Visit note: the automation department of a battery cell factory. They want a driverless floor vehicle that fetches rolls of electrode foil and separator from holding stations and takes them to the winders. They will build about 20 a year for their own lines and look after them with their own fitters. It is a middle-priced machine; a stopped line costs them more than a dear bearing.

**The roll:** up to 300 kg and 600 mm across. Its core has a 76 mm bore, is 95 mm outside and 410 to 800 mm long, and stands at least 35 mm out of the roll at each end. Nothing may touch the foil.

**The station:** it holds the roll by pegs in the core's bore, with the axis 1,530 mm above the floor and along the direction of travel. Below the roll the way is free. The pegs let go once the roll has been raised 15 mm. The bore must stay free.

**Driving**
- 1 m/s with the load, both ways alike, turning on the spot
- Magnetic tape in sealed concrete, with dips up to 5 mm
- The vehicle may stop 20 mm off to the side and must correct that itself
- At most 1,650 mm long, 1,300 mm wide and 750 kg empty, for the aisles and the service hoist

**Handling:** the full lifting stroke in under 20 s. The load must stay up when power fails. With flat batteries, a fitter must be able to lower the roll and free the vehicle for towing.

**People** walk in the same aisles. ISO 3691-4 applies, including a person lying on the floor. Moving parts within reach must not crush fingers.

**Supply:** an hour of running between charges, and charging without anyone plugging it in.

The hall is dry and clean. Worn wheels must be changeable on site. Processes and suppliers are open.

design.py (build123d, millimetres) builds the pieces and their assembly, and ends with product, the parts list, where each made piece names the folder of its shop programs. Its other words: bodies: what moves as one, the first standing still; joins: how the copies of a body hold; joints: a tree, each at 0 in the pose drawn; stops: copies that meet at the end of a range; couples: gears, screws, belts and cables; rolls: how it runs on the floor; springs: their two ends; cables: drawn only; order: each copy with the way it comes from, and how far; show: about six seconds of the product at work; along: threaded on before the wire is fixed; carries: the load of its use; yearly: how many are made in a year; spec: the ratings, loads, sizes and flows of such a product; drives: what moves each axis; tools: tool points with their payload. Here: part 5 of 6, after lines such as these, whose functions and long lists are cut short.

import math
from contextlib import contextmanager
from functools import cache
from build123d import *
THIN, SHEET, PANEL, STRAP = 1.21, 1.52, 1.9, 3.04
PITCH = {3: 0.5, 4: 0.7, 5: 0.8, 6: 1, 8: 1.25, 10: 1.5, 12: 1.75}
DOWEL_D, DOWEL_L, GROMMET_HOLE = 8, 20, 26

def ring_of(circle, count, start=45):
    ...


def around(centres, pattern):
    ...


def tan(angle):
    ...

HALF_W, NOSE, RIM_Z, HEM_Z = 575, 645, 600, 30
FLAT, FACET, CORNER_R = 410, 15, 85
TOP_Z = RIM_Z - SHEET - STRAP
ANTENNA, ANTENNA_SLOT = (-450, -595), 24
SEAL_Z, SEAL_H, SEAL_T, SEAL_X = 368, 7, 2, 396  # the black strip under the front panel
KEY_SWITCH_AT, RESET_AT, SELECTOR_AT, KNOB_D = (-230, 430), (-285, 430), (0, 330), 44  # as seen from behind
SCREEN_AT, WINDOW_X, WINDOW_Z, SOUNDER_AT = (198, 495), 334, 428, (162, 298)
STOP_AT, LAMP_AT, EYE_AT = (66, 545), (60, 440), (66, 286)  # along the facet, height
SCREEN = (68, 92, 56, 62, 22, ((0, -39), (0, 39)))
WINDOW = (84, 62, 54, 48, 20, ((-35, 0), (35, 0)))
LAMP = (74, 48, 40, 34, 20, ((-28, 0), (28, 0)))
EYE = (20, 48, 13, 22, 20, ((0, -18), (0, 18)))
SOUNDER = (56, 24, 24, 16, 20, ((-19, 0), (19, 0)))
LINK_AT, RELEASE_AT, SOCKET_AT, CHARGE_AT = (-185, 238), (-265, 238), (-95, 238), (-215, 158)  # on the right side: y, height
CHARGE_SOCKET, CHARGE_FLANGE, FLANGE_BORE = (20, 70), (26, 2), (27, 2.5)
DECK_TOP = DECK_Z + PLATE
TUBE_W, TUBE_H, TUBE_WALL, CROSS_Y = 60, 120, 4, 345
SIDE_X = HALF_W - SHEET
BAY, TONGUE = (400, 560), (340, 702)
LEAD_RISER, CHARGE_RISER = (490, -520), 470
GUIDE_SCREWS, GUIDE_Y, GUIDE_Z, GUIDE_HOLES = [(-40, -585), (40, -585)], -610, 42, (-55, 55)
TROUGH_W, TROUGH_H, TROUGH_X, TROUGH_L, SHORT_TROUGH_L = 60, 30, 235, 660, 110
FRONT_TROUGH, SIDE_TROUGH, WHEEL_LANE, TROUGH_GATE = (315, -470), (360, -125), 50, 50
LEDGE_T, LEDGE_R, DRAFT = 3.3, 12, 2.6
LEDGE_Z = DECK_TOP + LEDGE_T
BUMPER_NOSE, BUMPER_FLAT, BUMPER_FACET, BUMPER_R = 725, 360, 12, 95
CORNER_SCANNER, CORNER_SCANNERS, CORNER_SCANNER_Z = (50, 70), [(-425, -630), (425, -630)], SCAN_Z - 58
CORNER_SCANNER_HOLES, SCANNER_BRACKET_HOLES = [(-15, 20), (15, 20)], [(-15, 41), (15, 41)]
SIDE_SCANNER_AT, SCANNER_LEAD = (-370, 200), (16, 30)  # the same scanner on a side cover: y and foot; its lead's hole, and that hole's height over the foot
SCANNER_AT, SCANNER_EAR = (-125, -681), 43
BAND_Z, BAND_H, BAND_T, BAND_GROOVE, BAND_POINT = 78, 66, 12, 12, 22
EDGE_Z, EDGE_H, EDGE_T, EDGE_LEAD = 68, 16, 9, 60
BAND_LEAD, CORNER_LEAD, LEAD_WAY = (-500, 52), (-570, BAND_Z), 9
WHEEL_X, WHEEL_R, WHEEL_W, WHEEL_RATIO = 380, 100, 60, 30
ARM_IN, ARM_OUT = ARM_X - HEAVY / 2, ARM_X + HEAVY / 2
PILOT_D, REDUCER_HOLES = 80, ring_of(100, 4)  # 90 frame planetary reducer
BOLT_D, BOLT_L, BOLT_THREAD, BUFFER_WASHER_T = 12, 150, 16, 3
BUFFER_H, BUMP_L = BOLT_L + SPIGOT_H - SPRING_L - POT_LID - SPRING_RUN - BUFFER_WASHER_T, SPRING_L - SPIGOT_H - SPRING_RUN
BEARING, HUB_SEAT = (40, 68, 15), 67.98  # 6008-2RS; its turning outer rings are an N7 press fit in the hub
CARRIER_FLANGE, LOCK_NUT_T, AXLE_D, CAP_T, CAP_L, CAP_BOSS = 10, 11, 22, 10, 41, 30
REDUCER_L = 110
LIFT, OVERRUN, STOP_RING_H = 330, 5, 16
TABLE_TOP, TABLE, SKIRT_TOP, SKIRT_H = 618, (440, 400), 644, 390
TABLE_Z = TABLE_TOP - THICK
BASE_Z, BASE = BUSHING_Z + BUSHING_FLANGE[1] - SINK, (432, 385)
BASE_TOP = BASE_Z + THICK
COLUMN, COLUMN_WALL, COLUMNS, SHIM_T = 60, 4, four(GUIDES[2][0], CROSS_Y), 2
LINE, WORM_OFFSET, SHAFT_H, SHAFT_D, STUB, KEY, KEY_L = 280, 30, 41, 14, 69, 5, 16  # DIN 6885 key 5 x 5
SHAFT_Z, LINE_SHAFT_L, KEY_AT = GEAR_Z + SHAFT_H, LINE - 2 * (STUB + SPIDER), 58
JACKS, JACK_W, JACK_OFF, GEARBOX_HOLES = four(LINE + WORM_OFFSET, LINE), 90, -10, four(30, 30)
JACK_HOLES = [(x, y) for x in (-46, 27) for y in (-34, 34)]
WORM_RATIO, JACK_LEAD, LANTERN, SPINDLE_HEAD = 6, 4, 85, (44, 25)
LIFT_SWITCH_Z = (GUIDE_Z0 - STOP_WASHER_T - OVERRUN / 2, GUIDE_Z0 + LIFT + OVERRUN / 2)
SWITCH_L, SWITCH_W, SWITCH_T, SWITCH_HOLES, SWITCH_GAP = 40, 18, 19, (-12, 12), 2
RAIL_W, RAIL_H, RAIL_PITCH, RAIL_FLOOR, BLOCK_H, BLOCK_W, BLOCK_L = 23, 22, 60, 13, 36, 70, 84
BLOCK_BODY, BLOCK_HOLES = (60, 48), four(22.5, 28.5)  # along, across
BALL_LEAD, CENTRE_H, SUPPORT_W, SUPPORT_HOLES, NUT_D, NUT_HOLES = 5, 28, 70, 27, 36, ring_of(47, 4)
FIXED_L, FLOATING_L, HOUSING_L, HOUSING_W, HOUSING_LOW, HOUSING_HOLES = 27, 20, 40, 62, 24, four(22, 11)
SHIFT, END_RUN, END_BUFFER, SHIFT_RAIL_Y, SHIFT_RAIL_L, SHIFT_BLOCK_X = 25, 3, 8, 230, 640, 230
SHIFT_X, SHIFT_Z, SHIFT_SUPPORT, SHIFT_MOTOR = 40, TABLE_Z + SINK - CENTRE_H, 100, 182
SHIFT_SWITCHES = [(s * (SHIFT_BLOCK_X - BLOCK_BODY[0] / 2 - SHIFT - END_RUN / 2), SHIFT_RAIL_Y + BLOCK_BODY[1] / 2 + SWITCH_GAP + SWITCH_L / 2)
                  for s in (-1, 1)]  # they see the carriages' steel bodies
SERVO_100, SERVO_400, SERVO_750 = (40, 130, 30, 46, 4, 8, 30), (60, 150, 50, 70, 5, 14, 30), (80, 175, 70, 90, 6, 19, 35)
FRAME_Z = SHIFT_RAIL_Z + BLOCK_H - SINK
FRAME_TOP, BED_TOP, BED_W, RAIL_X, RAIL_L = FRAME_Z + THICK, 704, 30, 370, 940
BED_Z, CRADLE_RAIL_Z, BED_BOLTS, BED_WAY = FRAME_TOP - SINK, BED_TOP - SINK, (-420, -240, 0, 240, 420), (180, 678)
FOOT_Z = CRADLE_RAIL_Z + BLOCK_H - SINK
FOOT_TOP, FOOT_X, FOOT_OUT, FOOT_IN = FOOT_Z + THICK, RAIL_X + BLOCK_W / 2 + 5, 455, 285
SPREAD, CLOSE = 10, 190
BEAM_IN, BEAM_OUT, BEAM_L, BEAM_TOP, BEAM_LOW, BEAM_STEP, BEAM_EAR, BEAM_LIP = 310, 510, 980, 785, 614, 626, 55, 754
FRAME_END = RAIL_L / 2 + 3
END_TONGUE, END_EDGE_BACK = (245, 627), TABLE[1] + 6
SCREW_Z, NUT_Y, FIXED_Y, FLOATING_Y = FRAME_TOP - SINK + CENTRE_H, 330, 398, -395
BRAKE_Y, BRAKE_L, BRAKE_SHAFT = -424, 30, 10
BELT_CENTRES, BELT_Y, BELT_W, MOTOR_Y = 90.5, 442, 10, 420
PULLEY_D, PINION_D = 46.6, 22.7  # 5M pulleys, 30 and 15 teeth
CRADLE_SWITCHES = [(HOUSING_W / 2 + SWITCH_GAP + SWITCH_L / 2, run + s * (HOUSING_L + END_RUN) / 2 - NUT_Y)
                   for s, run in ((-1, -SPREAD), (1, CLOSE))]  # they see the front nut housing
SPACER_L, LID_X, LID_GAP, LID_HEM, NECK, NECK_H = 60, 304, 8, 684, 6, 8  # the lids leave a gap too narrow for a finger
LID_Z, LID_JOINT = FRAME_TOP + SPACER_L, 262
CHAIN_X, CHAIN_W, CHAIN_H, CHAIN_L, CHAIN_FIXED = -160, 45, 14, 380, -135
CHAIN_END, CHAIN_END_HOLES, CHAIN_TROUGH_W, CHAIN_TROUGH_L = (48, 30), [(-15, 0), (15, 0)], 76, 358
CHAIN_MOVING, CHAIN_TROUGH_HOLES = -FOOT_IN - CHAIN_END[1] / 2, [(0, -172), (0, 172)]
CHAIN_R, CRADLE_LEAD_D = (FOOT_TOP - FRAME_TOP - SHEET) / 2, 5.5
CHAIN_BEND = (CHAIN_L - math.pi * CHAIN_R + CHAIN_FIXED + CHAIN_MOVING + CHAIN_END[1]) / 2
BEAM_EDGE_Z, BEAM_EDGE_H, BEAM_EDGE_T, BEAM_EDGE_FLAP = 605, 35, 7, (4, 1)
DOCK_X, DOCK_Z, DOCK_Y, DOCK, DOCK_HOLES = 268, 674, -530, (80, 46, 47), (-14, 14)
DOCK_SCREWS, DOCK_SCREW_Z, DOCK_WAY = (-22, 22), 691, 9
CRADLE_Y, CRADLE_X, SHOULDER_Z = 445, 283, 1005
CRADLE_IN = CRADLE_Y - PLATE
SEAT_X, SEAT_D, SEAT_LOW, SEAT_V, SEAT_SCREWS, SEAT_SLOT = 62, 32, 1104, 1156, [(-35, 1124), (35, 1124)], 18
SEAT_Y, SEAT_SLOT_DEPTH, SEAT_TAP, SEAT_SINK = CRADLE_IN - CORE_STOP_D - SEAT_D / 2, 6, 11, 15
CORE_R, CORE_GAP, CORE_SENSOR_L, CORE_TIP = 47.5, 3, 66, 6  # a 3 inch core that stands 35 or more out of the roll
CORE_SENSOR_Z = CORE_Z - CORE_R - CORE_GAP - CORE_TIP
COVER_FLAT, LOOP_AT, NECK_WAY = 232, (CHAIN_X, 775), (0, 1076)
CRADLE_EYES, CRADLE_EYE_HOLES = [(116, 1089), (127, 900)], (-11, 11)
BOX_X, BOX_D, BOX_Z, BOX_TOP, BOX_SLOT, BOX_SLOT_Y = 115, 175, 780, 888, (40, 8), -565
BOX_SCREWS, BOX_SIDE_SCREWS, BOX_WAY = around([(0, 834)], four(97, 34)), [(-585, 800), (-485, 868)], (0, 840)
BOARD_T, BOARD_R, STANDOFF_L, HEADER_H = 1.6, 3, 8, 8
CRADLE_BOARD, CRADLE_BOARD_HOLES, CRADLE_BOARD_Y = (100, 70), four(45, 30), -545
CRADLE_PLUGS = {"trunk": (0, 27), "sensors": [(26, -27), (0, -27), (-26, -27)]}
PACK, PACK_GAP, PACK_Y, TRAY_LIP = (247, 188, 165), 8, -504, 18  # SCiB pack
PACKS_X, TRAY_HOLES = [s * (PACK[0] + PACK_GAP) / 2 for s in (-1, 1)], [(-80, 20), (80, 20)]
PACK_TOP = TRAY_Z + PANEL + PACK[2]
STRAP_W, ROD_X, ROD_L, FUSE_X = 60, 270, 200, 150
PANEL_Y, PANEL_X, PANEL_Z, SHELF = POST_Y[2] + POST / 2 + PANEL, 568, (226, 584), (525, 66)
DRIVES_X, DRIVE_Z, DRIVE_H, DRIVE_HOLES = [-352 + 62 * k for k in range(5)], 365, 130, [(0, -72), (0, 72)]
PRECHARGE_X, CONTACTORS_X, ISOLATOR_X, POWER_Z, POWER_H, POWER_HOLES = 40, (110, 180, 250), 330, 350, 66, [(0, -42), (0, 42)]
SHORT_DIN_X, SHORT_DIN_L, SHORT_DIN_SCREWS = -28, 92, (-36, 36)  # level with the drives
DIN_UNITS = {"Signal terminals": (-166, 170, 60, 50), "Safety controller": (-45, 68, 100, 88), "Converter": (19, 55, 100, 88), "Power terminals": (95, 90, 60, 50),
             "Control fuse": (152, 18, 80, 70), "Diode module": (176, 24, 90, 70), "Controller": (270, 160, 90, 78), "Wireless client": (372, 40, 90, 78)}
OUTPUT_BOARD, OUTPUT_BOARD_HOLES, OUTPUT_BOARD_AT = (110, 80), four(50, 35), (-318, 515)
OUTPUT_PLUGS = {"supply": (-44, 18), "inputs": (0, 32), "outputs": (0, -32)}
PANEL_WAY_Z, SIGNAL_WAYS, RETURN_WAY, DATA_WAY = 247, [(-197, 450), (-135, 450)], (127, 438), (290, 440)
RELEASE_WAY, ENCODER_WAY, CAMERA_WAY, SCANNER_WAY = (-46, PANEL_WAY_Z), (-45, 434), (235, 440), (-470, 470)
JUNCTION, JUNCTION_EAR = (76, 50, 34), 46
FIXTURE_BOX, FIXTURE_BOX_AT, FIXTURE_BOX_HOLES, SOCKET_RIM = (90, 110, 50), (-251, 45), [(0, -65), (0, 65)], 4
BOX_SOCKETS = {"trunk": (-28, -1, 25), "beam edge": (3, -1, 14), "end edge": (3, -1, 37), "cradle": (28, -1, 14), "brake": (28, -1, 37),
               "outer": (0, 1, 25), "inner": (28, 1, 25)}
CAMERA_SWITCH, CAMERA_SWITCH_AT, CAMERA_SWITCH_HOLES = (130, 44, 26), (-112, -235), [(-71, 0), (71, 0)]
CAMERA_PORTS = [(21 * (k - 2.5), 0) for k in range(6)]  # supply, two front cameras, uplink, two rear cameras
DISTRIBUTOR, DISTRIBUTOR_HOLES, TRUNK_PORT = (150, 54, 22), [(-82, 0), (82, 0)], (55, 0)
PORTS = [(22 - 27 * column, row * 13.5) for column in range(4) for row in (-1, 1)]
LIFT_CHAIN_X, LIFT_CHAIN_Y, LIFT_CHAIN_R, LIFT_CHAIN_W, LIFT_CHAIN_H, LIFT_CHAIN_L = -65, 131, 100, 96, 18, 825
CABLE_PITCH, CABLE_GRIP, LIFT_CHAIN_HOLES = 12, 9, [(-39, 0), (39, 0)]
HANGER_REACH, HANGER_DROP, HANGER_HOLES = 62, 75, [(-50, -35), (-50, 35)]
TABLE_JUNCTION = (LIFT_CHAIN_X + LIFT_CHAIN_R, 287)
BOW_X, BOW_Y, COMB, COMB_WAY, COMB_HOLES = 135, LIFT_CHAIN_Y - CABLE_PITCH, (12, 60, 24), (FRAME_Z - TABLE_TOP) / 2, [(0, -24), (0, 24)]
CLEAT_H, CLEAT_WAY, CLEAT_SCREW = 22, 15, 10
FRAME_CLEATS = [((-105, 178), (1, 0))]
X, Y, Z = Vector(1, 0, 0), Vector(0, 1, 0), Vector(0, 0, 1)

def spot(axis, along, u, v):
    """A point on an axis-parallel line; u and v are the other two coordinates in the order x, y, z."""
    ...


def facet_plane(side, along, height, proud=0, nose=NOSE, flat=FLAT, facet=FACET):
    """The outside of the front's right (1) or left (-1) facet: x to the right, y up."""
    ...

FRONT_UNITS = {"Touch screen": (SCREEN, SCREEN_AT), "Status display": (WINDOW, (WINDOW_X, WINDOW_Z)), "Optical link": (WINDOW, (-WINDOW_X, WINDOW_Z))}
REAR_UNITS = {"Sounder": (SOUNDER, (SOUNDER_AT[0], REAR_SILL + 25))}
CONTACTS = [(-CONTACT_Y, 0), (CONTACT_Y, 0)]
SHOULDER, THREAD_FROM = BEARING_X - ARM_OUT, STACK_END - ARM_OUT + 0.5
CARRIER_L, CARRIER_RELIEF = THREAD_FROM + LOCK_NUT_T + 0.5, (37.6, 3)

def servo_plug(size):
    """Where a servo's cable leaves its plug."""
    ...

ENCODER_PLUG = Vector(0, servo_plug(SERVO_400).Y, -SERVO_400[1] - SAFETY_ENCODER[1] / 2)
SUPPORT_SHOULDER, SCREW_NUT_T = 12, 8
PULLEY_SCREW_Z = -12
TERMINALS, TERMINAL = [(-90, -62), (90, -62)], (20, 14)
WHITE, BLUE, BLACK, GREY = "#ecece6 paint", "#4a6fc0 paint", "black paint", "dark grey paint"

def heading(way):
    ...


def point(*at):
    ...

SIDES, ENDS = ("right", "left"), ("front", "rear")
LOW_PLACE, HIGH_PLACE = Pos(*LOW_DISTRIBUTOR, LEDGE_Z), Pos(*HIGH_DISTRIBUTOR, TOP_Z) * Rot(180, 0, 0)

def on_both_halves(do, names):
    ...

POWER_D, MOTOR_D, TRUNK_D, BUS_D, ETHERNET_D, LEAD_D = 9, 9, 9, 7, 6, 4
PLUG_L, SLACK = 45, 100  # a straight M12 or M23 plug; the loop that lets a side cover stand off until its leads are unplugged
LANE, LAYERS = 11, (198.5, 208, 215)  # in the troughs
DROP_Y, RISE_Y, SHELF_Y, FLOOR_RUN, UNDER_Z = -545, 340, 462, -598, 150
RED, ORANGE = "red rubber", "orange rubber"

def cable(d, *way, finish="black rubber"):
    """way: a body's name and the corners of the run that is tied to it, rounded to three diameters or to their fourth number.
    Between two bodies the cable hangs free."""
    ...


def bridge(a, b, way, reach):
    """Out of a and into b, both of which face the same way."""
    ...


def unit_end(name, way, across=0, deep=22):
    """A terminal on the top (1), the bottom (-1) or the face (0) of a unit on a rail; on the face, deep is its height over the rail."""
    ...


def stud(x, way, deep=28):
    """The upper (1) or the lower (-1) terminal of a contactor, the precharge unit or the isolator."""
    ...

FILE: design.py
class Lane:
    """A place in the right (1) or the left (-1) troughs, k lanes outward of their middle; the top layer holds the thin leads."""

    def __init__(self, side, k, layer=0):
        self.x, self.front_x, self.z = side * (TROUGH_X + LANE * k), side * (FRONT_TROUGH[0] + LANE * k), LAYERS[layer]

    def at(self, y, z=None):
        return self.x, y, z or self.z

    def from_front(self, z):
        """Down from a height into the short trough, and across to the long one."""
        return (self.front_x, DROP_Y, z), (self.front_x, DROP_Y, self.z), (self.front_x, -405, self.z), self.at(-RISE_Y)

    def to_panel(self, end, way, du=0, dv=0):
        """Up onto the shelf, along it, through a grommet, and up to the terminal end."""
        x, z = way[0] + du, way[1] + dv
        level = z if way[1] == PANEL_WAY_Z else PANEL_WAY_Z + self.z - LAYERS[0]
        along = [self.at(SHELF_Y - 12, level)] if abs(x - self.x) > 70 else []
        behind = [(x, SHELF_Y, level)] if level != z else []
        return self.at(RISE_Y), *along, *behind, (x, SHELF_Y, z), (x, end.Y, z), end


def wire_supply():
    minus, link_a, link_b, plus = [Vector(x + u, PACK_Y + v, PACK_TOP + TERMINAL[1]) for x in PACKS_X for u, v in TERMINALS]
    fuse_in, fuse_out = (Vector(FUSE_X + u, PACK_Y, PACK_TOP + PANEL + 48) for u in (18, -18))
    second, first, charging = CONTACTORS_X
    terminals = lambda x: unit_end("Power terminals", -1, x - DIN_UNITS["Power terminals"][0], 28)
    cable(POWER_D, *bridge(link_a, link_b, Z, 28), finish=RED)
    cable(POWER_D, *bridge(plus, fuse_in, Z, 28), finish=RED)
    lane, over = Lane(1, -1), fuse_out.Z + 45
    cable(POWER_D, fuse_out, (fuse_out.X, fuse_out.Y, over), *lane.from_front(over), *lane.to_panel(stud(ISOLATOR_X, -1), (ISOLATOR_X, PANEL_WAY_Z)), finish=RED)
    lane, over = Lane(-1, -2), minus.Z + 28
    cable(POWER_D, minus, (minus.X, minus.Y, over), *lane.from_front(over), *lane.to_panel(terminals(RETURN_WAY[0] - 4.5), RETURN_WAY, -4.5))
    for a, b, way, deep in ((ISOLATOR_X, first, 1, 32), (ISOLATOR_X, charging, 1, 20), (first, second, -1, 28)):
        cable(POWER_D, *bridge(stud(a, way, deep), stud(b, way, deep), Z * way, 28), finish=RED)
    cable(POWER_D, stud(second - 8, 1), terminals(second - 8), finish=RED)
    for way in (-1, 1):
        cable(LEAD_D, *bridge(stud(second - 20, way, 14), stud(PRECHARGE_X, way, 14), Z * way, 14), finish=RED)
    charge = [(1, stud(charging, -1), (charging, PANEL_WAY_Z), 0, RED), (2, terminals(RETURN_WAY[0] + 4.5), RETURN_WAY, 4.5, "black rubber")]
    for (u, _), (k, end, way, du, finish) in zip(CONTACTS[::-1], charge):
        y, lane, gate = CHARGE_AT[0] + u, Lane(1, k, 1), SIDE_TROUGH[1] + LANE * (2 * k - 3) / 2
        cable(POWER_D, (SIDE_X - CHARGE_SOCKET[1], y, CHARGE_AT[1]), (CHARGE_RISER, y, CHARGE_AT[1]), (CHARGE_RISER, y, LAYERS[2] + 3),
              (CHARGE_RISER + 35 * k - 55, gate, lane.z), lane.at(gate), *lane.to_panel(end, way, du), finish=finish)
    for k, x in enumerate(DRIVES_X):
        start, deep, level = unit_end("Power terminals", -1, -39 + 7 * k, 10 + 5 * k), PANEL_Y + 42 + 8 * k, DRIVE_Z + DRIVE_H / 2 + 22
        cable(BUS_D, start, (start.X, start.Y, level), (start.X - 30, deep, level), (x - 12, deep, level), (x - 12, deep, DRIVE_Z + DRIVE_H / 2))


MOVING_LEG, FIXED_LEG, BOW_Z = LIFT_CHAIN_X + LIFT_CHAIN_R, LIFT_CHAIN_X - LIFT_CHAIN_R, TABLE_TOP + COMB_WAY
LIFT_CHAIN_ENDS = [z - HANGER_DROP - CHAIN_END[1] / 2 for z in (TABLE_Z, BASE_TOP + STRAP)]
LIFT_CHAIN_BEND = (sum(LIFT_CHAIN_ENDS) + math.pi * LIFT_CHAIN_R - LIFT_CHAIN_L) / 2
CRADLE_MOTOR_Y, ETHERNET_Y, TRUNK_Y, SHIFT_MOTOR_Y, TABLE_BUS_Y = (LIFT_CHAIN_Y + k * CABLE_PITCH for k in range(-2, 3))


def lift_chain_bend(y):
    low = LIFT_CHAIN_BEND - LIFT_CHAIN_R
    return (MOVING_LEG, y, LIFT_CHAIN_BEND), "chassis", (LIFT_CHAIN_X, y, low), (FIXED_LEG, y, low, LIFT_CHAIN_R)


def hanging(y, level, lane):
    """From a level on the table through the lift's energy chain, and down into the trough."""
    top = BASE_Z - CLEAT_WAY
    return (MOVING_LEG, y, level), *lift_chain_bend(y), (FIXED_LEG, y, top), lane.at(y, top), lane.at(y)


def bowed(y, lane):
    """Through the combs under the frame, round the level half circle to the table's comb, and into the lift's energy chain."""
    return (BOW_X, -y, BOW_Z), "table", (BOW_X + y, 0, BOW_Z), (BOW_X + y, y, BOW_Z, y), *hanging(y, BOW_Z, lane)


def wire_motors():
    left, cradles, shift, right, lift = DRIVES_X
    to_drive = lambda lane, x: lane.to_panel(Vector(x, PANEL_Y + 48, DRIVE_Z - DRIVE_H / 2), (x, PANEL_WAY_Z))
    for s, side, lane, x in ((1, "right", Lane(1, -2, 1), right), (-1, "left", Lane(-1, 2, 1), left)):
        plug = Vector(s * (ARM_IN - REDUCER_L + servo_plug(SERVO_400).Z), 0, WHEEL_R + servo_plug(SERVO_400).Y)
        cable(MOTOR_D, f"{side} arm", plug, plug + Z * 15, "chassis", (s * 150, WHEEL_LANE, lane.z), lane.at(WHEEL_LANE), *to_drive(lane, x), finish=ORANGE)
        plug, lane = Vector(s * (ARM_IN - REDUCER_L + ENCODER_PLUG.Z), 0, WHEEL_R + ENCODER_PLUG.Y), Lane(s, -1, 1)
        cable(BUS_D, f"{side} arm", plug, plug + Z * 15, "chassis", (s * 150, WHEEL_LANE + LANE, lane.z), lane.at(WHEEL_LANE + LANE),
              *lane.to_panel(unit_end("Safety controller", -1, 4 * s), ENCODER_WAY, 4 * s))
    plug, lane = Vector(servo_plug(SERVO_750).Y, servo_plug(SERVO_750).Z - LANTERN, SHAFT_Z), Lane(1, -2)
    cable(MOTOR_D, plug, lane.at(plug.Y, plug.Z), lane.at(plug.Y), *to_drive(lane, lift), finish=ORANGE)
    plug, lane, level = Vector(SHIFT_X - SHIFT_MOTOR + servo_plug(SERVO_100).Z, servo_plug(SERVO_100).Y, SHIFT_Z), Lane(-1, 0), TABLE_Z - CLEAT_WAY
    cable(MOTOR_D, "table", plug, plug + Y * 30, (plug.X, SHIFT_MOTOR_Y, level), *hanging(SHIFT_MOTOR_Y, level, lane), *to_drive(lane, shift), finish=ORANGE)
    plug, lane = Vector(-BELT_CENTRES - servo_plug(SERVO_100).Y, MOTOR_Y + servo_plug(SERVO_100).Z, SCREW_Z), Lane(-1, 1)
    x, level = FRAME_CLEATS[0][0][0], FRAME_TOP + CLEAT_WAY
    cable(MOTOR_D, "frame", plug, plug - X * 30, (plug.X - 30, 260, SCREW_Z), (x, 190, level), (x, 150, level), (x, 60, BOW_Z),
          (x, -CRADLE_MOTOR_Y, BOW_Z), *bowed(CRADLE_MOTOR_Y, lane), *to_drive(lane, cradles), finish=ORANGE)


def to_signals(lane, k, du, dv=0):
    x = SIGNAL_WAYS[k][0] + du
    return lane.to_panel(unit_end("Signal terminals", -1, x - DIN_UNITS["Signal terminals"][0], 28 - dv), SIGNAL_WAYS[k], du, dv)


def to_controller(lane, k):
    """Seven leads share the data grommet."""
    du, dv = [(0, 0), *ring_of(11, 6, 0)][k]
    return lane.to_panel(unit_end("Controller", -1, DATA_WAY[0] + du - DIN_UNITS["Controller"][0], 28 - dv), DATA_WAY, du, dv)

def wire_panel():
    door = NOSE + SHEET - 42
    fuse_in = unit_end("Control fuse", -1, 0, 14)
    cable(LEAD_D, stud(CONTACTORS_X[1] - 20, 1, 14), (CONTACTORS_X[1] - 20, fuse_in.Y, 420), fuse_in - Z * 20, fuse_in, finish=RED)
    for name, u, (x, z), dz, finish in (("Control fuse", 0, KEY_SWITCH_AT, 4, RED), ("Converter", 0, KEY_SWITCH_AT, -4, RED),
                                        ("Safety controller", 24, RESET_AT, 0, "black rubber")):
        start, level = unit_end(name, 0, u, -18), z + dz - 26 * (not dz)
        cable(LEAD_D, start, (start.X, door - 1, start.Z), (start.X, door - 1, level), (-x - 30, door - 14, level), (-x, door - 14, z + dz), (-x, door, z + dz), finish=finish)
    cable(LEAD_D, *bridge(unit_end("Power terminals", 1, -30, 12), unit_end("Converter", 1, 20, 12), Z, 13))
    cable(LEAD_D, *bridge(unit_end("Converter", 1, 20, 18), unit_end("Diode module", 1, -6, 18), Z, 13), finish=RED)
    cable(LEAD_D, *bridge(unit_end("Diode module", 0, 0, -12), unit_end("Breakers", 0, 20, 18), Y, 13), finish=RED)
    for name, u, at, d, reach in (("Safety controller", 28, (-7, 18), LEAD_D, 13), ("Signal terminals", 60, (-20, 18), BUS_D, 29),
                                  ("Controller", -40, (20, 8), LEAD_D, 13), ("Wireless client", 0, (20, -2), LEAD_D, 13)):
        cable(d, *bridge(unit_end("Breakers", 0, *at), unit_end(name, 0, u, -10), Y, reach), finish=RED)
    logic = lambda x: Vector(x, PANEL_Y + 32, DRIVE_Z + DRIVE_H / 2)
    for x, source in zip(DRIVES_X, [*(logic(x + 8) for x in DRIVES_X[1:]), unit_end("Breakers", 1, 0, 32)]):
        cable(LEAD_D, *bridge(source, logic(x + 18), Z, 13), finish=RED)
    for a, b, u, deep, d in (("Safety controller", "Controller", -20, 54, LEAD_D), ("Controller", "Wireless client", 10, 54, LEAD_D),
                             ("Safety controller", "Signal terminals", -20, 30, BUS_D), ("Controller", "Signal terminals", -40, 22, BUS_D)):
        cable(d, *bridge(unit_end(a, 1, u, deep), unit_end(b, 1, u, deep), Z, 3 * d + 1))
    plugs = [Vector(x - 12, PANEL_Y + 86, DRIVE_Z) for x in DRIVES_X]
    for name, u, plug in (("Controller", -70, plugs[4]), ("Safety controller", 0, plugs[3])):
        cable(LEAD_D, *bridge(unit_end(name, 0, u, -14), plug + Z * 42, Y, 13))
    for k, (a, b) in enumerate(zip(plugs, plugs[1:])):
        cable(LEAD_D, *bridge(a - Z * 42 * (k % 2), b - Z * 42 * (k % 2), Y, 13))
    coils = [(PRECHARGE_X, 50), *((x, 66) for x in CONTACTORS_X)]
    for k, (x, deep) in enumerate(coils):
        cable(LEAD_D, *bridge(unit_end("Safety controller", 0, 14, -6 + 7 * k), (x, PANEL_Y + deep, POWER_Z), Y, 24))
    on_board = lambda u, v: (OUTPUT_BOARD_AT[0] - u, PANEL_Y - PANEL + STANDOFF_L + BOARD_T + HEADER_H, OUTPUT_BOARD_AT[1] + v)
    for k, plug in enumerate(OUTPUT_PLUGS.values()):
        cable(LEAD_D, *bridge(unit_end("Signal terminals", 0, -78, 12 - 8 * k), on_board(*plug), Y, 13), **({"finish": RED} if k == 0 else {}))


def wire_brakes():
    """A lead from each drive brings its brake output to the module, and takes the switched pair back to the motor cable's plug."""
    cable(LEAD_D, *bridge(unit_end("Breakers", -1, 0, 28), unit_end("Brake module", -1, 10, 28), -Z, 13), finish=RED)
    for k, x in enumerate(DRIVES_X):
        deep = 14 + 5 * k
        cable(LEAD_D, *bridge((x + 16, PANEL_Y + deep, DRIVE_Z - DRIVE_H / 2), unit_end("Brake module", -1, -4, deep), -Z, 13))
    for name, u, at in (("Signal terminals", 45, -10), ("Safety controller", -8, 3)):
        cable(LEAD_D, *bridge(unit_end("Brake module", 0, at, 16), unit_end(name, 0, u, -10), Y, 18))
    start, back = unit_end("Brake module", 0, 0, -14), Vector(-SELECTOR_AT[0], NOSE + SHEET - 42, SELECTOR_AT[1])
    cable(LEAD_D, start, start + Y * 12, back - Y * 12, back)


def port(place, u, v, run):
    """Into a distributor's socket, from a level that leaves its plug straight."""
    return [(place * Pos(u, v, DISTRIBUTOR[2] + 4 + z)).position for z in (PLUG_L + run, 0)]


def wire_hood(end):
    """The hood's seven leads are laced to its wall and plugged into the high distributor. The eighth comes from a side scanner;
    at the rear it passes through the control panel."""
    for k, (at, deep) in enumerate(((STOP_AT, 42), (LAMP_AT, LAMP[4] + 8), (EYE_AT, EYE[4] + 8 - THIN))):
        for s in (1, -1):
            plane = facet_plane(s, *at)
            below, socket = port(HIGH_PLACE, *PORTS[2 * k + (s < 0)], 12 + 5 * (k if s > 0 else 2 - k))
            turn, y, top = plane.offset(-56 - 5 * k).origin, 9 + 5 * k - NOSE, TOP_Z - 7
            across = [(turn.X, turn.Y, top), (-FLAT - 12, turn.Y, top), (-FLAT - 12, y, top), (245 - 5 * k, y, top), (245 - 5 * k, y, below.Z)]
            cable(LEAD_D, plane.offset(-deep).origin, turn, *(across if s < 0 else [(turn.X, turn.Y, below.Z)]), below, socket)
    (x, z), skin = (SOUNDER_AT, NOSE) if end == "front" else (REAR_UNITS["Sounder"][1], NOSE + SHEET)
    back, (below, socket) = SOUNDER[4] + 8 - skin, port(HIGH_PLACE, *PORTS[7], 12)
    cable(LEAD_D, (x, back, z), (x, back + 12, z), (socket.X, back + 12, z), (socket.X, back + 12, 450), below, socket)
    _, socket = port(HIGH_PLACE, *PORTS[6], 0)
    x, level, run = -SCANNER_WAY[0], SCANNER_WAY[1], DROP_Y + 15
    y, z = SIDE_SCANNER_AT[0], SIDE_SCANNER_AT[1] + SCANNER_LEAD[1]
    loop = (x + 50, y, z), (x + 50, y, z + SLACK), (x + 25, y, z + SLACK), (x + 25, y, z)
    cable(LEAD_D, (HALF_W, y, z), *loop, (x, y, z), (x, y, level), (x, run, level), (socket.X, run, level), (socket.X, socket.Y, level), socket)


def wire_floor(_):
    """The three scanners, the guide sensor and the four safety edges of an end come up through one grommet to the low distributor."""
    skin, inner = -BUMPER_NOSE - (BAND_Z - EDGE_Z) * tan(DRAFT), HALF_W - 40
    leads = [[(*SCANNER_AT, LEDGE_Z), (*SCANNER_AT, UNDER_Z)],
             [(90, GUIDE_Y - 9, GUIDE_Z), (115, GUIDE_Y - 9, GUIDE_Z), (115, GUIDE_Y - 9, UNDER_Z)],
             [(EDGE_LEAD, skin, EDGE_Z), (EDGE_LEAD, -690, EDGE_Z), (EDGE_LEAD, -690, UNDER_Z)],
             [(-HALF_W, *CORNER_LEAD), (-inner, *CORNER_LEAD), (-inner, CORNER_LEAD[0], UNDER_Z)],
             *([(x, y, CORNER_SCANNER_Z), (x, y, CORNER_SCANNER_Z - 14), (x, y + 58, CORNER_SCANNER_Z - 14), (x, y + 58, UNDER_Z)] for x, y in CORNER_SCANNERS),
             [(HALF_W, *CORNER_LEAD), (inner, *CORNER_LEAD), (inner, CORNER_LEAD[0], UNDER_Z)],
             [(HALF_W, *BAND_LEAD), *((LEAD_RISER[0], BAND_LEAD[0] + u, BAND_LEAD[1] + v) for u, v in ((0, 0), (SLACK, 0), (SLACK, 40)))]]
    for k, (lead, (x, y)) in enumerate(zip(leads, around([LEAD_RISER], ring_of(14, 8, 135)))):
        (over, socket), run = port(LOW_PLACE, *PORTS[k], 12 + 5 * (k // 2)), FLOOR_RUN + 4.5 * k
        along = [(lead[-1][0] + 35, run, UNDER_Z), (x, run, UNDER_Z)] if k < 5 else []
        cable(LEAD_D, *lead, *along, (x, y, lead[-1][2]), (x, y, over.Z), over, socket)


def wire_chassis():
    for k, place in enumerate((LOW_PLACE, HIGH_PLACE)):
        (turn, socket), lane = port(place, *TRUNK_PORT, 3 * TRUNK_D), Lane(1, 1 + k)
        cable(TRUNK_D, socket, turn, *lane.from_front(turn.Z), *to_signals(lane, 1, 9 * k - 4.5))
        turn, socket, end = Vector(-turn.X, -turn.Y, turn.Z), Vector(-socket.X, -socket.Y, socket.Z), unit_end("Signal terminals", 0, -60 + 15 * k, 12 * k - 12)
        ahead = max(turn.Y, end.Y + 28)
        cable(TRUNK_D, socket, *([turn] if k else []), *([] if k else [(turn.X, turn.Y, end.Z)]), (end.X, ahead, turn.Z if k else end.Z), end)
    thin = [Lane(-1, -2.3 + 0.4 * k, 2) for k in range(6)]
    for k, x in enumerate(PACKS_X):
        plug, over = Vector(x, PACK_Y + TERMINALS[0][1], PACK_TOP + 12), PACK_TOP + 60 + 5 * k
        cable(LEAD_D, plug, (plug.X, plug.Y, over), *thin[k].from_front(over), *to_controller(thin[k], k))
    for k, (unit, (x, z)) in enumerate(FRONT_UNITS.values(), 2):
        back, over = unit[4] + 8 - NOSE - SHEET, 450 + 5 * k
        cable(LEAD_D, (x, back, z), (x, back + 13, z), (x, back + 13, over), *thin[k].from_front(over), *to_controller(thin[k], k))
    radio, lane, under = unit_end("Wireless client", -1, 0, 28), thin[5], RIM_Z - 32
    *way, _ = to_controller(lane, 5)
    cable(LEAD_D, (*ANTENNA, RIM_Z - 16), (*ANTENNA, under), *lane.from_front(under), *way, (radio.X, radio.Y, way[-1][2]), radio)
    thin = [Lane(1, 0.6 + 0.4 * k, 2) for k in range(5)]
    x, y, over = COLUMNS[1][0] - SWITCH_L / 2, COLUMNS[1][1] + (COLUMN + SWITCH_T) / 2, DECK_TOP + TROUGH_H + 15
    low, high = LIFT_SWITCH_Z
    inward = [(x, y, low), (BAY[0] / 2 - 20, y, low), (BAY[0] / 2 - 20, y + 45, low), (BAY[0] / 2 - 20, y + 45, over)]
    for k, way in enumerate((inward, [(x, y, high), (x - 20, y, high), (x - 20, y, over)])):
        y_in = way[-1][1]
        cable(LEAD_D, *way, thin[k].at(y_in, over), thin[k].at(y_in + 50), *to_signals(thin[k], 1, 0, 14 * k - 7))
    diode = unit_end("Diode module", -1, 0, 21)
    *way, _ = thin[4].to_panel(diode, RETURN_WAY, 0, 7)
    devices = [(LINK_AT, SOUNDER[4] + 8, to_controller(thin[2], 6)),
               (RELEASE_AT, 42, thin[3].to_panel(unit_end("Brake module", -1, 10, 48), RELEASE_WAY)),
               (SOCKET_AT, 42, (*way, (diode.X, diode.Y, way[-1][2]), diode))]
    for k, ((y, z), deep, way) in enumerate(devices):
        lane, x, gate = thin[2 + k], HALF_W - 56 - 5 * k, SIDE_TROUGH[1] - 18 + 18 * k
        loop = (x, y, z), (x, y, z + SLACK), (x - 25, y, z + SLACK), (x - 25, y, z)
        cable(LEAD_D, (HALF_W - deep, y, z), *loop, (x - 25, gate, lane.z), lane.at(gate), *way)


def box_socket(name, side=-1):
    """On the left (-1) or the right (1) fixture box."""
    u, end, z = BOX_SOCKETS[name]
    return Vector(-side * (FIXTURE_BOX_AT[0] + u), -side * (FIXTURE_BOX_AT[1] + end * (FIXTURE_BOX[1] / 2 + SOCKET_RIM)), FRAME_TOP + z)


def into_box(name, y, side=-1):
    """Along the frame from y, straight into a socket."""
    socket = box_socket(name, side)
    return Vector(socket.X, y, socket.Z), socket


def into_switch(k, y):
    """Under the lid from y, and down into a port of the camera switch by an angled plug."""
    socket = Vector(*around([CAMERA_SWITCH_AT], CAMERA_PORTS)[k], FRAME_TOP + CAMERA_SWITCH[2] + SOCKET_RIM)
    over = socket + Z * 3 * ETHERNET_D
    return Vector(over.X, y, over.Z), over, socket


def wire_cameras():
    x, turn = CHAIN_X - CHAIN_TROUGH_W / 2 - LEAD_D, CHAIN_TROUGH_L / 2 + 12
    out, socket = into_box("outer", CHAIN_TROUGH_L / 2)
    cable(LEAD_D, "frame", socket, out, (x, out.Y, out.Z), (x, -turn, out.Z), *into_switch(0, -turn))
    (start, over, socket), lane = into_switch(3, -ETHERNET_Y), Lane(-1, 1, 1)
    cable(ETHERNET_D, "frame", socket, over, start, (start.X, start.Y, BOW_Z), *bowed(ETHERNET_Y, lane),
          *lane.to_panel(unit_end("Controller", -1, CAMERA_WAY[0] - DIN_UNITS["Controller"][0]), CAMERA_WAY))
    for k, s, end in ((1, -1, -1), (2, 1, -1), (4, -1, 1), (5, 1, 1)):
        run, z, (start, over, socket) = end * (FRAME_END - 15.5), DOCK_SCREW_Z, into_switch(k, end * (LID_JOINT + 20))
        past_motor = [(CHAIN_X - 40 + 5 * k, run, z), (CHAIN_X - 40 + 5 * k, start.Y, start.Z)]
        cable(LEAD_D, "frame", (s * DOCK_X, -end * (DOCK_Y + DOCK[1] / 2), z), (s * DOCK_X, run, z), *(past_motor if end > 0 else [(start.X, run, z)]),
              start, over, socket)


def wire_fixture():
    for y in (LIFT_CHAIN_Y + s * (LIFT_CHAIN_W - LIFT_CHAIN_H) / 2 for s in (-1, 1)):
        cable(LIFT_CHAIN_H, "table", (MOVING_LEG, y, LIFT_CHAIN_ENDS[0]), *lift_chain_bend(y), (FIXED_LEG, y, LIFT_CHAIN_ENDS[1]), finish="black plastic")
    tx, ty = TABLE_JUNCTION
    under = TABLE_Z - CLEAT_WAY
    for x, y in SHIFT_SWITCHES:
        side, top = math.copysign(1, x), TABLE_TOP + SWITCH_T / 2
        cable(LEAD_D, "table", (x, y + SWITCH_L / 2, top), (x, y + 62, top), (x, y + 62, under), (tx + side * 20, y + 62, under), (tx + side * 20, ty + JUNCTION[1] / 2, under))
    lane = Lane(-1, 0, 1)
    cable(BUS_D, "table", (tx, ty - JUNCTION[1] / 2, under), *hanging(TABLE_BUS_Y, under, lane), *to_signals(lane, 0, 4.5))
    lane, turn, low = Lane(-1, 2), CHAIN_TROUGH_L / 2 + 30, FRAME_TOP + 4
    cable(TRUNK_D, "frame", *reversed(into_box("trunk", -TRUNK_Y)), (CHAIN_X - 55, -TRUNK_Y, BOW_Z), *bowed(TRUNK_Y, lane), *to_signals(lane, 0, -4.5))
    out, socket = into_box("inner", turn)
    cable(BUS_D, "frame", socket, out, (-72, turn, out.Z), (-72, 60, low), (72, 60, low), (72, turn, out.Z), *into_box("trunk", turn, 1))
    for (x, y), name in zip(CRADLE_SWITCHES, ("outer", "inner")):
        z, run = FRAME_TOP + SWITCH_T / 2, min(y - 40, -turn)
        cable(LEAD_D, "frame", (x + SWITCH_L / 2, y, z), (100, y, z), (100, run, z), *into_box(name, run, 1))
    y = BRAKE_Y - BRAKE_L + 10
    out, socket = into_box("brake", y)
    cable(LEAD_D, "frame", (4.5 - SERVO_100[3] / 2, y, SCREW_Z), (-50, y, SCREW_Z), (-90, y, out.Z), out, socket)


def wire_cradle(end):
    """An end's cradle and safety edge, and one beam's edge, are plugged into the same box."""
    cradle = f"{end} cradle"
    flap, y, z, low = SHEET + BEAM_EDGE_FLAP[0] - BEAM_OUT, -BED_WAY[0], BED_WAY[1], BEAM_STEP + 7
    cable(LEAD_D, "frame", (flap, y, low), (flap + 20, y, low), (flap + 20, y, z), *into_box("beam edge", y))
    over, socket = into_box("end edge", -END_EDGE_BACK - 16)
    cable(LEAD_D, "frame", (over.X, over.Y, FRAME_Z), over, socket)
    lower, upper, half_end = FRAME_TOP + SHEET + CHAIN_H / 2, FOOT_TOP + CHAIN_H / 2, CHAIN_END[1] / 2
    bend = lambda x: (*((x, CHAIN_BEND + CHAIN_R, z, CHAIN_R) for z in (lower, upper)), (x, CHAIN_BEND, upper), cradle, (x, CHAIN_MOVING + half_end + 5, upper))
    for s in (-1, 1):
        x = CHAIN_X + s * (CHAIN_W - CHAIN_H) / 2
        cable(CHAIN_H, "frame", (x, CHAIN_FIXED + half_end, lower), *bend(x), (x, CHAIN_MOVING + half_end, upper), finish="black plastic")
    on_board = lambda x, y: Vector(x, CRADLE_BOARD_Y + y, BOX_Z + STANDOFF_L + BOARD_T + HEADER_H)
    plug, bay, (out, socket) = on_board(*CRADLE_PLUGS["trunk"]), 15 - CRADLE_IN, into_box("cradle", -CHAIN_TROUGH_L / 2 - 16)
    cable(CRADLE_LEAD_D, "frame", socket, out, (CHAIN_X, out.Y, lower), *bend(CHAIN_X), (CHAIN_X, CHAIN_MOVING - 25, upper),
          (CHAIN_X, CHAIN_MOVING - 65, LOOP_AT[1]), (CHAIN_X, bay, LOOP_AT[1]), (BOX_WAY[0], bay, BOX_WAY[1]), (BOX_WAY[0], plug.Y, BOX_WAY[1]), plug)
    sensors = [[(x, -CRADLE_Y, z), (x, bay + 6, z)] for x, z in CRADLE_EYES]
    sensors.append([(0, -SEAT_Y, CORE_SENSOR_Z - CORE_SENSOR_L), (0, -SEAT_Y, NECK_WAY[1]), (0, bay + 6, NECK_WAY[1])])
    for lead, at, (u, v) in zip(sensors, CRADLE_PLUGS["sensors"], ((10, 3), (9, -6), (0, 11))):
        plug, x, z = on_board(*at), BOX_WAY[0] + u, BOX_WAY[1] + v
        cable(LEAD_D, cradle, *lead, (lead[-1][0], bay + 6, z), *([(x, bay + 6, z)] if u else []), (x, -CRADLE_Y - 30, z), (plug.X, plug.Y, z), plug)


wire_supply()
wire_motors()
wire_panel()
wire_brakes()
wire_chassis()
wire_fixture()
wire_cameras()
for wire in (wire_hood, wire_floor, wire_cradle):
    on_both_halves(wire, ENDS)

# ---------------------------------------------------------------- the product

S235, DC01, ALUMINIUM, ACETAL, C45 = "mild steel S235", "steel DC01", "aluminium 6061-T6", "acetal (POM)", "steel C45"
SHEET_ALUMINIUM, ZINC = "aluminium 5052-H32", "zinc steel"
MADE = {
    (S235, GREY): ("Deck", "Side tube", "Cross tube", "Jack pad", "Caster pad", "Post", "Post cap", "Column", "Column cap", "Pivot plate", "Pivot lug",
                   "Swing arm", "Pivot boss", "Spring seat", "Lift base", "Bumper stay", "Tray pad"),
    (S235, BLACK): ("Top plate", "Table"),
    (S235, BLUE): ("Fixture frame", "Rail bed", "End bar", "Beam bracket", "Dock bracket", "Cradle foot", "Cradle plate", "Cradle rib", "Prong"),
    (S235, ZINC): ("Keeper", "Spring pot", "Post socket", "Stop washer", "Inner spacer", "Outer spacer", "Cradle stop", "Beam post", "Chain hanger"),
    (C45, "blackened steel"): ("Pivot pin", "Hub carrier", "Drive cap", "Line shaft"),
    ("hardened shaft steel", "chrome"): ("Guide post",),
    ("spring steel", "blackened steel"): ("Spring",),
    (DC01, WHITE): ("End cover", "Rear cover", "Front rim", "Rear rim", "Front panel", "Rear panel", "Corner guard", "Right cover", "Left cover"),
    (DC01, BLUE): ("Beam cover", "Beam end", "Cradle cover", "Neck cover", "Cradle hatch", "Box cover", "Box tray"),
    (DC01, BLACK): ("Skirt", "Skirt hatch"),
    ("galvanised steel DX51D", ZINC): ("Control panel", "Battery tray", "Battery strap", "Cable trough", "Short trough", "Chain trough", "Scanner bracket"),
    (SHEET_ALUMINIUM, "aluminium"): ("Guide bracket",),
    (SHEET_ALUMINIUM, BLUE): ("Inner lid", "Outer lid", "End lid"),
    (ALUMINIUM, "aluminium"): ("Wheel hub", "Shift nut housing", "Cradle nut housing", "Motor mount"),
    (ALUMINIUM, BLUE): ("Seat", "Core stop"),
    ("phenolic laminate", "black plastic"): ("Charging block",),
    ("PA12", "black plastic"): ("Belt guard",),
    (ACETAL, "#4a6fc0 plastic"): ("Liner",),
    ("copper", "silver"): ("Charging contact", "Contact tail"),
    ("ABS", "#f2f2f2 plastic"): ("Bumper",),
    ("FR4", "green plastic"): ("Cradle board", "Output board"),
}


def thread(male, d, start, end, pitch=None):
    return {"male": male, "d": d, "pitch": pitch or PITCH[d], "from": list(start), "to": list(end)}


def tapped(d, axis, a, b, at):
    return [thread(False, d, spot(axis, a, u, v), spot(axis, b, u, v)) for u, v in at]


def on_z(male, d, z0, z1, pitch=None):
    return [thread(male, d, (0, 0, z0), (0, 0, z1), pitch)]


def bought(name, grams, finish, material="steel", threads=None):
    return {"bought": name, "grams": grams, "finish": finish, "material": material, **({"threads": threads} if threads else {})}


def panel_device(name, grams, unit, finish="black plastic"):
    return bought(name, grams, finish, "PC", tapped(3, "Z", 0, 6, unit[5]))


def screw_end(fixed):
    return on_z(True, 15, fixed + FIXED_L / 2 - 1, fixed + FIXED_L / 2 + SCREW_NUT_T + 0.5, 1)


MOTOR = "brushless servo motor 48 V {} W with holding brake {} N m, 24 V, and absolute encoder"
WHEEL_MOTOR = MOTOR.format(400, 2) + ", with a second, sine-cosine safety encoder"
REDUCER = "planetary reducer 30:1, frame 90, long shaft 22, with lip seal and clamp hub"
WHEEL = "bolt-on drive wheel 200 x 60, polyurethane bonded to a steel rim, bore 104, six holes on 130"
JACK = "screw jack: worm gearbox 6:1 with lead screw Tr20x4, 10 kN, hexagon socket 6 in the worm"
CENTRE_BOX, SIDE_BOX = "bevel gearbox 1:1 with motor flange 80 and clamp hub", "bevel gearbox 1:1, three shafts 14, right- or left-turning"
SHIFT_SCREW, CRADLE_SCREW = "ball screw 20x5 with nut", "ball screw 20x5, right- and left-hand, with two nuts"
CASTER, FIXED, FLOATING = "swivel caster 125, polyurethane, 400 kg", "bearing support BK15, paired angular-contact", "bearing support BF15"
BRAKE = "spring-applied brake 0.8 N m, 24 V, flange 40, hub 10 with flat"
EDGE = "pressure-sensitive safety edge, two channels, {}"
CHAIN = "end bracket with strain relief, of an energy chain {}x{}, radius {}, {} long"
BOUGHT = {
    "Servo 100 W": bought(MOTOR.format(100, 0.6), 600, "black paint", "aluminium"),
    "Servo 100 W rotor": bought(MOTOR.format(100, 0.6), 150, "steel"),
    "Servo 400 W": bought(WHEEL_MOTOR, 1550, "black paint", "aluminium"),
    "Servo 400 W rotor": bought(WHEEL_MOTOR, 450, "steel"),
    "Servo 750 W": bought(MOTOR.format(750, 3.2), 2600, "black paint", "aluminium"),
    "Servo 750 W rotor": bought(MOTOR.format(750, 3.2), 1000, "steel"),
    "Reducer": bought(REDUCER, 2700, "aluminium", "steel", tapped(8, "Z", 0, -14, REDUCER_HOLES) + tapped(5, "Z", -REDUCER_L, 14 - REDUCER_L, ring_of(SERVO_400[3], 4))),
    "Reducer output": bought(REDUCER, 1400, "steel"),
    "Reducer input": bought(REDUCER, 200, "steel"),
    "Wheel rim": bought(WHEEL, 1800, ZINC),
    "Tyre": bought(WHEEL, 620, "#b5542a plastic", "polyurethane"),
    "Wheel bearing outer ring": bought("ball bearing 6008-2RS", 130, "steel"),
    "Wheel bearing inner ring": bought("ball bearing 6008-2RS", 65, "steel"),
    "Hub seal": bought("shaft seal 48x62x7 NBR", 15, "black rubber", "rubber NBR"),
    "Hub lock nut": bought("lock nut KMK8 M40x1.5 with locking insert", 95, "blackened steel", "steel", on_z(False, 40, 0, LOCK_NUT_T, 1.5)),
    "Screw lock nut": bought("lock nut M15x1", 15, "blackened steel", "steel", on_z(False, 15, 0, SCREW_NUT_T, 1)),
    "Axle key": bought("parallel key DIN 6885 A 6x6x28", 7, "steel"),
    "Shaft key": bought("parallel key DIN 6885 A 5x5x16", 3, "steel"),
    "Pivot bush": bought("flanged sintered bronze bush 20x24x20", 25, "bronze", "sintered bronze"),
    "Shoulder bolt": bought(f"shoulder bolt {BOLT_D}x{BOLT_L} M10", 160, "blackened steel", "steel", on_z(True, 10, -BOLT_L, -BOLT_L - BOLT_THREAD)),
    "Bump sleeve": bought(f"urethane spring sleeve 24x12x{BUMP_L}", 36, "#d9a520 plastic", "rubber NR"),
    "Droop buffer": bought(f"urethane buffer ring 36x12x{BUFFER_H}", 16, "#d9a520 plastic", "rubber NR"),
    "Stop ring": bought("urethane buffer ring 44x30x16", 16, "#d9a520 plastic", "rubber NR"),
    "Buffer washer": bought("large washer DIN 9021 13x37x3", 22, ZINC),
    "Washer M4": {"bought": "ISO7089 M4"},
    "Washer M5": {"bought": "ISO7089 M5"},
    "Washer M6": {"bought": "ISO7089 M6"},
    "Clinch nut": {"bought": "CLINCH M4"},
    "Clinch nut M6": {"bought": "CLINCH M6"},
    "Stud": {"bought": "STUD M4x12"},
    "Nut M4": {"bought": "ISO4032 M4"},
    "Dowel": {"bought": f"ISO2338 {DOWEL_D}x{DOWEL_L}"},
    "Tie rod": {"bought": f"ROD M6x{ROD_L}"},
    "Knurled nut": {"bought": "DIN466 M6"},
    "Spacer bolt": bought(f"hexagon spacer bolt M4x{SPACER_L}, male and female", 19, ZINC, "steel", on_z(True, 4, 0, -8) + on_z(False, 4, SPACER_L, SPACER_L - 10)),
    "Levelling shim": bought("laminated shim 10.5x40x2, peeled to level the lift base", 18, "steel"),
    "Insulating screw": bought("polyamide cap screw M5x10", 1, "white plastic", "PA6", on_z(True, 5, 0, -10)),
    "Charging socket": bought("insulated panel socket M20x1.5 for an 8 mm pin, 125 A, crimp end 16 mm2", 60, "black plastic", "PA6",
                              on_z(True, CHARGE_SOCKET[0], 1 - TUBE_W, -CHARGE_SOCKET[1], 1.5)),
    "Socket nut": bought("lock nut M20x1.5", 3, "black plastic", "PA6", on_z(False, CHARGE_SOCKET[0], 0, 6, 1.5)),
    "Terminal boot": bought("insulating boot for a battery post 20", 8, "black rubber", "silicone"),
    "Panel seal": bought(f"self-adhesive rubber strip {SEAL_H}x{SEAL_T}", 13, "black rubber", "rubber EPDM"),
    "Standoff": {"bought": f"STANDOFF M3x{STANDOFF_L}"},
    "Caster plate": bought(CASTER, 1000, ZINC),
    "Caster fork": bought(CASTER, 1100, ZINC),
    "Caster wheel": bought(CASTER, 1300, "#b5542a plastic", "polyurethane"),
    "Guide sensor": bought("magnetic guide sensor 24 V, 16 points, CAN", 220, "black plastic", "PC"),
    "Earthing strap": bought("conductive rubber earthing strap", 15, "black rubber", "rubber EPDM"),
    "Battery pack": bought("SCiB lithium titanate battery pack 25.3 V 22 Ah with management unit, protection and thermistor", 8000, "dark grey plastic", "PC"),
    "Limit switch": bought("inductive limit switch 24 V, 5 mm on all metals, head set to top or front, 40x18x19", 35, "#e08a1e plastic", "PBT-GF30"),
    "Grommet": bought("rubber grommet 26 x 20", 3, "black rubber", "rubber EPDM"),
    "Deck grommet": bought("rubber grommet sleeve 26 x 20", 5, "black rubber", "rubber EPDM"),
    "Lead grommet": bought("rubber grommet 9 x 5", 1, "black rubber", "rubber EPDM"),
    "Cable bush": bought("rubber grommet sleeve 9 x 5", 1, "black rubber", "rubber EPDM"),
    "Mounting rail": bought("mounting rail EN 60715 35x7.5", 190, ZINC),
    "Short rail": bought(f"mounting rail EN 60715 35x7.5, {SHORT_DIN_L} long", 27, ZINC),
    "Breakers": bought("electronic circuit breaker 24 V, twelve channels, each set from 1 to 4 A, rail clip", 250, "grey plastic", "PC"),
    "Brake module": bought("brake relay module 24 V, six channels, with a safe enable and a release input for each, rail clip", 200, "yellow plastic", "PC"),
    "Control fuse": bought("fuse holder with fuse 10 A 80 V, rail clip", 60, "grey plastic", "PA6"),
    "Power terminals": bought("distribution terminal block 125 A, two poles, with branch fuses, rail clip", 350, "grey plastic", "PA6"),
    "Converter": bought("DC converter 33-60 V to 24 V 240 W, rail clip", 700, "aluminium", "aluminium"),
    "Diode module": bought("redundancy diode module 24 V 10 A, two fused inputs, rail clip", 150, "aluminium", "aluminium"),
    "Safety controller": bought("safety controller 24 V, two channels, with speed monitor for two sine-cosine encoders and timed brake and contactor outputs, rail clip", 500, "yellow plastic", "PC"),
    "Controller": bought("programmable controller 24 V with CAN and Ethernet, rail clip", 650, "dark grey plastic", "PC"),
    "Wireless client": bought("wireless LAN client 24 V, rail clip", 300, "dark grey plastic", "PC"),
    "Signal terminals": bought("plug-in terminal block, three tiers, 144 poles, rail clip", 700, "grey plastic", "PA6"),
    "Servo drive": bought("servo drive 24-60 V, 20 A, 60 A peak, with 24 V logic supply, safe stop 1, safe torque off and brake output", 650, "dark grey plastic", "aluminium"),
    "Contactor": bought("DC contactor 100 A, coil 24 V", 380, "black plastic", "PBT-GF30"),
    "Fuse holder": bought("fuse holder with fuse 100 A 80 V", 160, "black plastic", "PBT-GF30"),
    "Precharge unit": bought("precharge relay 24 V with resistor 22 ohm 50 W", 150, "black plastic", "PBT-GF30"),
    "Isolator": bought("battery isolator switch 125 A with extended shaft and padlock knob", 420, "red plastic", "PBT-GF30"),
    "Cable cleat": bought("rubber-lined cable cleat for 7 to 9", 12, "aluminium", "aluminium"),
    "Junction box": bought("terminal box with cable glands, 24 poles", 160, "black plastic", "PBT-GF30"),
    "Fixture box": bought("terminal box, 48 poles and screen rail, with a 19-pole M23 socket and six keyed M12 sockets", 520, "black plastic", "PBT-GF30"),
    "Camera switch": bought("Ethernet switch 24 V, five M12 ports, four with power over Ethernet", 280, "black plastic", "PBT-GF30"),
    "Cable comb": bought("rubber-lined clamp for three cables 6 to 9", 20, "black plastic", "PA6-GF30"),
    "Distributor": bought("passive distributor, eight keyed M12 sockets and a 19-pole M23 socket", 300, "black plastic", "PBT-GF30"),
    "Chain end": bought(CHAIN.format(CHAIN_W, CHAIN_H, round(CHAIN_R), CHAIN_L), 50, "black plastic", "PA6-GF30"),
    "Lift chain end": bought(CHAIN.format(LIFT_CHAIN_W, LIFT_CHAIN_H, LIFT_CHAIN_R, LIFT_CHAIN_L), 280, "black plastic", "PA6-GF30"),
    "Centre gearbox": bought(CENTRE_BOX, 2200, "#3d5a4c paint", "aluminium", tapped(8, "Z", -SHAFT_H, 14 - SHAFT_H, GEARBOX_HOLES) + tapped(6, "Y", -LANTERN, 16 - LANTERN, ring_of(SERVO_750[3], 4))),
    "Centre gearbox shaft": bought(CENTRE_BOX, 320, "steel"),
    "Centre gearbox pinion": bought(CENTRE_BOX, 380, "steel"),
    "Side gearbox": bought(SIDE_BOX, 1500, "#3d5a4c paint", "aluminium", tapped(8, "Z", -SHAFT_H, 14 - SHAFT_H, GEARBOX_HOLES)),
    "Side gearbox shaft": bought(SIDE_BOX, 320, "steel"),
    "Side gearbox pinion": bought(SIDE_BOX, 200, "steel"),
    "Jack": bought(JACK, 2550, "#3d5a4c paint", "aluminium", tapped(8, "Z", 0, 18, JACK_HOLES)),
    "Jack worm": bought(JACK, 450, "steel"),
    "Jack spindle": bought(JACK, 1330, "steel", "steel", tapped(10, "Z", 0, -22, [(0, 0)])),
    "Line coupling": bought("flexible jaw coupling 40x56 with urethane spider and keyed clamp hubs 14/14", 150, "aluminium", "aluminium"),
    "Shift coupling": bought("flexible jaw coupling 30x36 with urethane spider and clamp hubs 8/12", 50, "aluminium", "aluminium"),
    "Ball bushing": bought("flanged linear ball bushing LMF30L, sealed", 850, "steel"),
    "Shift rail": bought(f"linear guide rail size 25 x {SHIFT_RAIL_L}", 2050, "steel", "bearing steel 100Cr6"),
    "Cradle rail": bought(f"linear guide rail size 25 x {RAIL_L}", 3000, "steel", "bearing steel 100Cr6"),
    "Rail block": bought("linear guide ball carriage HGW25CC with wipers", 590, "blackened steel", "bearing steel 100Cr6", tapped(8, "Z", BLOCK_H, BLOCK_H - 14, BLOCK_HOLES)),
    "Shift screw": bought(SHIFT_SCREW, 520, "steel", "steel", screw_end(SHIFT_SUPPORT)),
    "Shift nut": bought(SHIFT_SCREW, 320, "steel"),
    "Cradle screw": bought(CRADLE_SCREW, 1900, "steel", "steel", screw_end(FIXED_Y)),
    "Cradle nut": bought(CRADLE_SCREW, 320, "steel"),
    "Fixed support": bought(FIXED, 520, "blackened steel"),
    "Fixed support bearing": bought(FIXED, 60, "steel"),
    "Floating support": bought(FLOATING, 380, "blackened steel"),
    "Floating support bearing": bought(FLOATING, 40, "steel"),
    "Screw pulley": bought("toothed pulley 5M, 30 teeth, bore 12", 70, "aluminium", "aluminium", tapped(4, "Y", 14, 6, [(0, PULLEY_SCREW_Z)])),
    "Motor pulley": bought("toothed pulley 5M, 15 teeth, bore 8", 14, "aluminium", "aluminium", tapped(4, "Y", PINION_D / 2, 4, [(0, 0)])),
    "Screw brake": bought(BRAKE, 220, "blackened steel"),
    "Screw brake hub": bought(BRAKE, 35, "steel"),
    "Belt": bought("toothed belt 295-5M-10", 12, "black rubber", "rubber CR"),
    "End buffer": bought(f"urethane buffer 16x{END_BUFFER} with stud M6", 6, "black rubber", "rubber NR", on_z(True, 6, 0, -9)),
    "Dock sensor": bought("docking camera, power over Ethernet", 300, "#3c3d26 plastic", "aluminium", tapped(6, "Z", 0, 12, [(x, 0) for x in DOCK_HOLES])),
    "Cradle eye": bought("photoelectric sensor 24 V", 30, "black plastic", "PBT-GF30"),
    "Core sensor": bought("capacitive sensor M12x1, 6 mm, 24 V", 30, "steel", "brass", on_z(True, 12, 0, -CORE_SENSOR_L, 1)),

    "Front edge": bought(EDGE.format("16 high, self-adhesive"), 190, "black rubber", "rubber EPDM"),
    "Corner edge": bought(EDGE.format("corner, 66 high, self-adhesive"), 150, "black rubber", "rubber EPDM"),
    "Side edge": bought(EDGE.format("66 high, self-adhesive, with a plug on its lead"), 800, "black rubber", "rubber EPDM"),
    "Beam edge": bought(EDGE.format("mitred to a U, with a self-adhesive flap"), 330, "black rubber", "rubber EPDM"),
    "End edge": bought(EDGE.format("foam bumper 80x45 with 25 of overtravel and a screw flap"), 900, "black rubber", "rubber EPDM"),
    "Sounder": panel_device("sounder 24 V", 25, SOUNDER),
    "Charger link": panel_device("infrared charger link 24 V, with plug", 25, SOUNDER),
    "Corner eye": panel_device("ultrasonic corner sensor 24 V", 20, EYE),
    "Signal lamp": panel_device("LED signal lamp 24 V 2 W", 60, LAMP),
    "Touch screen": panel_device("touch screen 24 V", 140, SCREEN, "#1c1d18 plastic"),
    "Status display": panel_device("status display 24 V", 110, WINDOW, "#0d0f2a plastic"),
    "Optical link": panel_device("optical data link 24 V", 110, WINDOW),
    "Stop button": bought("emergency stop button 22 mm, two contacts", 60, "#e06a14 plastic", "PC", on_z(True, 22, 0, -14, 1.5)),
    "Release button": bought("brake release button 22 mm, with plug", 35, "dark grey plastic", "PC", on_z(True, 22, 0, -14, 1.5)),
    "Release selector": bought("key selector switch 22 mm, five positions", 60, "dark grey plastic", "PC", on_z(True, 22, 0, -14, 1.5)),
    "Reset button": bought("start and reset button 22 mm", 35, "#2f62c8 plastic", "PC", on_z(True, 22, 0, -14, 1.5)),
    "Key switch": bought("key switch 22 mm, 60 V 10 A", 60, "dark grey plastic", "PC", on_z(True, 22, 0, -14, 1.5)),
    "Service socket": bought("keyed panel socket 22 mm, two poles, 24 V 10 A, with plug behind", 30, "dark grey plastic", "PC", on_z(True, 22, 0, -14, 1.5)),
    "Button nut": bought("ring nut M22x1.5", 4, "black plastic", "PA6", on_z(False, 22, 0, 6, 1.5)),
    "Antenna": bought("rod antenna 2.4 GHz, M12x1", 35, "black plastic", "PC", on_z(True, 12, 0, -16, 1)),
    "Thin nut": bought("thin nut M12x1", 6, "steel", "brass", on_z(False, 12, 0, 4, 1)),
    "Scanner": bought("safety laser scanner 24 V, 270 degrees, 3 m, switched fields", 400, "black plastic", "PC"),
    "Corner scanner": bought("compact safety laser scanner 24 V, 270 degrees, 2 m, switched fields, lead below or behind", 200, "black plastic", "PC",
                             tapped(4, "Y", CORNER_SCANNER[0] / 2, CORNER_SCANNER[0] / 2 - 8, CORNER_SCANNER_HOLES)),
}
PIECES = {name: {"folder": name.lower().replace(" ", "_"), "material": material, "finish": finish} for (material, finish), names in MADE.items() for name in names}
PIECES["Hub carrier"]["threads"] = on_z(True, BEARING[0], THREAD_FROM, CARRIER_L, 1.5)
PIECES["Seat"]["threads"] = [thread(False, 12, (0, -SEAT_SLOT_DEPTH, SEAT_D / 2), (0, SEAT_LOW - SEAT_V, SEAT_D / 2), 1)]


def hinge(name, on, at, axis, **more):
    return {"name": name, "type": "hinge", "on": on, "moves": name, "at": point(*at), "axis": heading(axis), **more}


def slide(name, on, moves, at, axis, travel):
    return {"name": name, "type": "slide", "on": on, "moves": moves, "at": point(*at), "axis": heading(axis), "range": travel}


def geared(follows, drive, ratio, follower, driver):
    return {"follows": follows, "drive": drive, "ratio": ratio, "between": [follower, driver], "unit": True}


BALL_TURN = 360 / BALL_LEAD
# The slides' ranges run from stop to stop: the working stroke and the overrun past each limit switch.
JOINTS = [
    slide("lift", "chassis", "table", (0, 0, TABLE_Z), Z, [-OVERRUN, LIFT + OVERRUN]),
    slide("side shift", "table", "frame", (0, 0, FRAME_Z), X, [-SHIFT - END_RUN, SHIFT + END_RUN]),
    slide("cradles", "frame", "front cradle", (0, -NUT_Y, FOOT_Z), Y, [-SPREAD - END_RUN, CLOSE + END_RUN]),
    slide("rear cradle", "frame", "rear cradle", (0, NUT_Y, FOOT_Z), -Y, [-SPREAD - END_RUN, CLOSE + END_RUN]),
    hinge("shift screw", "table", (SHIFT_X, 0, SHIFT_Z), X),
    hinge("cradle screw", "frame", (0, 0, SCREW_Z), Y),
    hinge("cradle rotor", "frame", (-BELT_CENTRES, MOTOR_Y, SCREW_Z), Y),
    hinge("cross shaft", "chassis", (0, 0, SHAFT_Z), X),
    hinge("lift rotor", "chassis", (0, -LANTERN, SHAFT_Z), Y),
]
COUPLES = [
    geared("shift screw", "side shift", -BALL_TURN, "Shift screw-1", "Shift nut-1"),
    geared("cradle screw", "cradles", -BALL_TURN, "Cradle screw-1", "Cradle nut-1"),
    geared("rear cradle", "cradle screw", -1 / BALL_TURN, "Cradle nut-2", "Cradle screw-1"),
    {"follows": "cradle rotor", "drive": "cradle screw", "between": ["Motor pulley-1", "Screw pulley-1"], "belt": "Belt-1"},
]
STOPS = [
    {"joint": "lift", "at": -OVERRUN, "between": ["Post socket-1", "Ball bushing-1"]},
    {"joint": "lift", "at": LIFT + OVERRUN, "between": ["Stop ring-1", "Ball bushing-1"]},
    {"joint": "side shift", "at": SHIFT + END_RUN, "between": ["End buffer-1", "Table-1"]},
    {"joint": "side shift", "at": -SHIFT - END_RUN, "between": ["End buffer-2", "Table-1"]},
]
SPRINGS, DRIVES = [], []
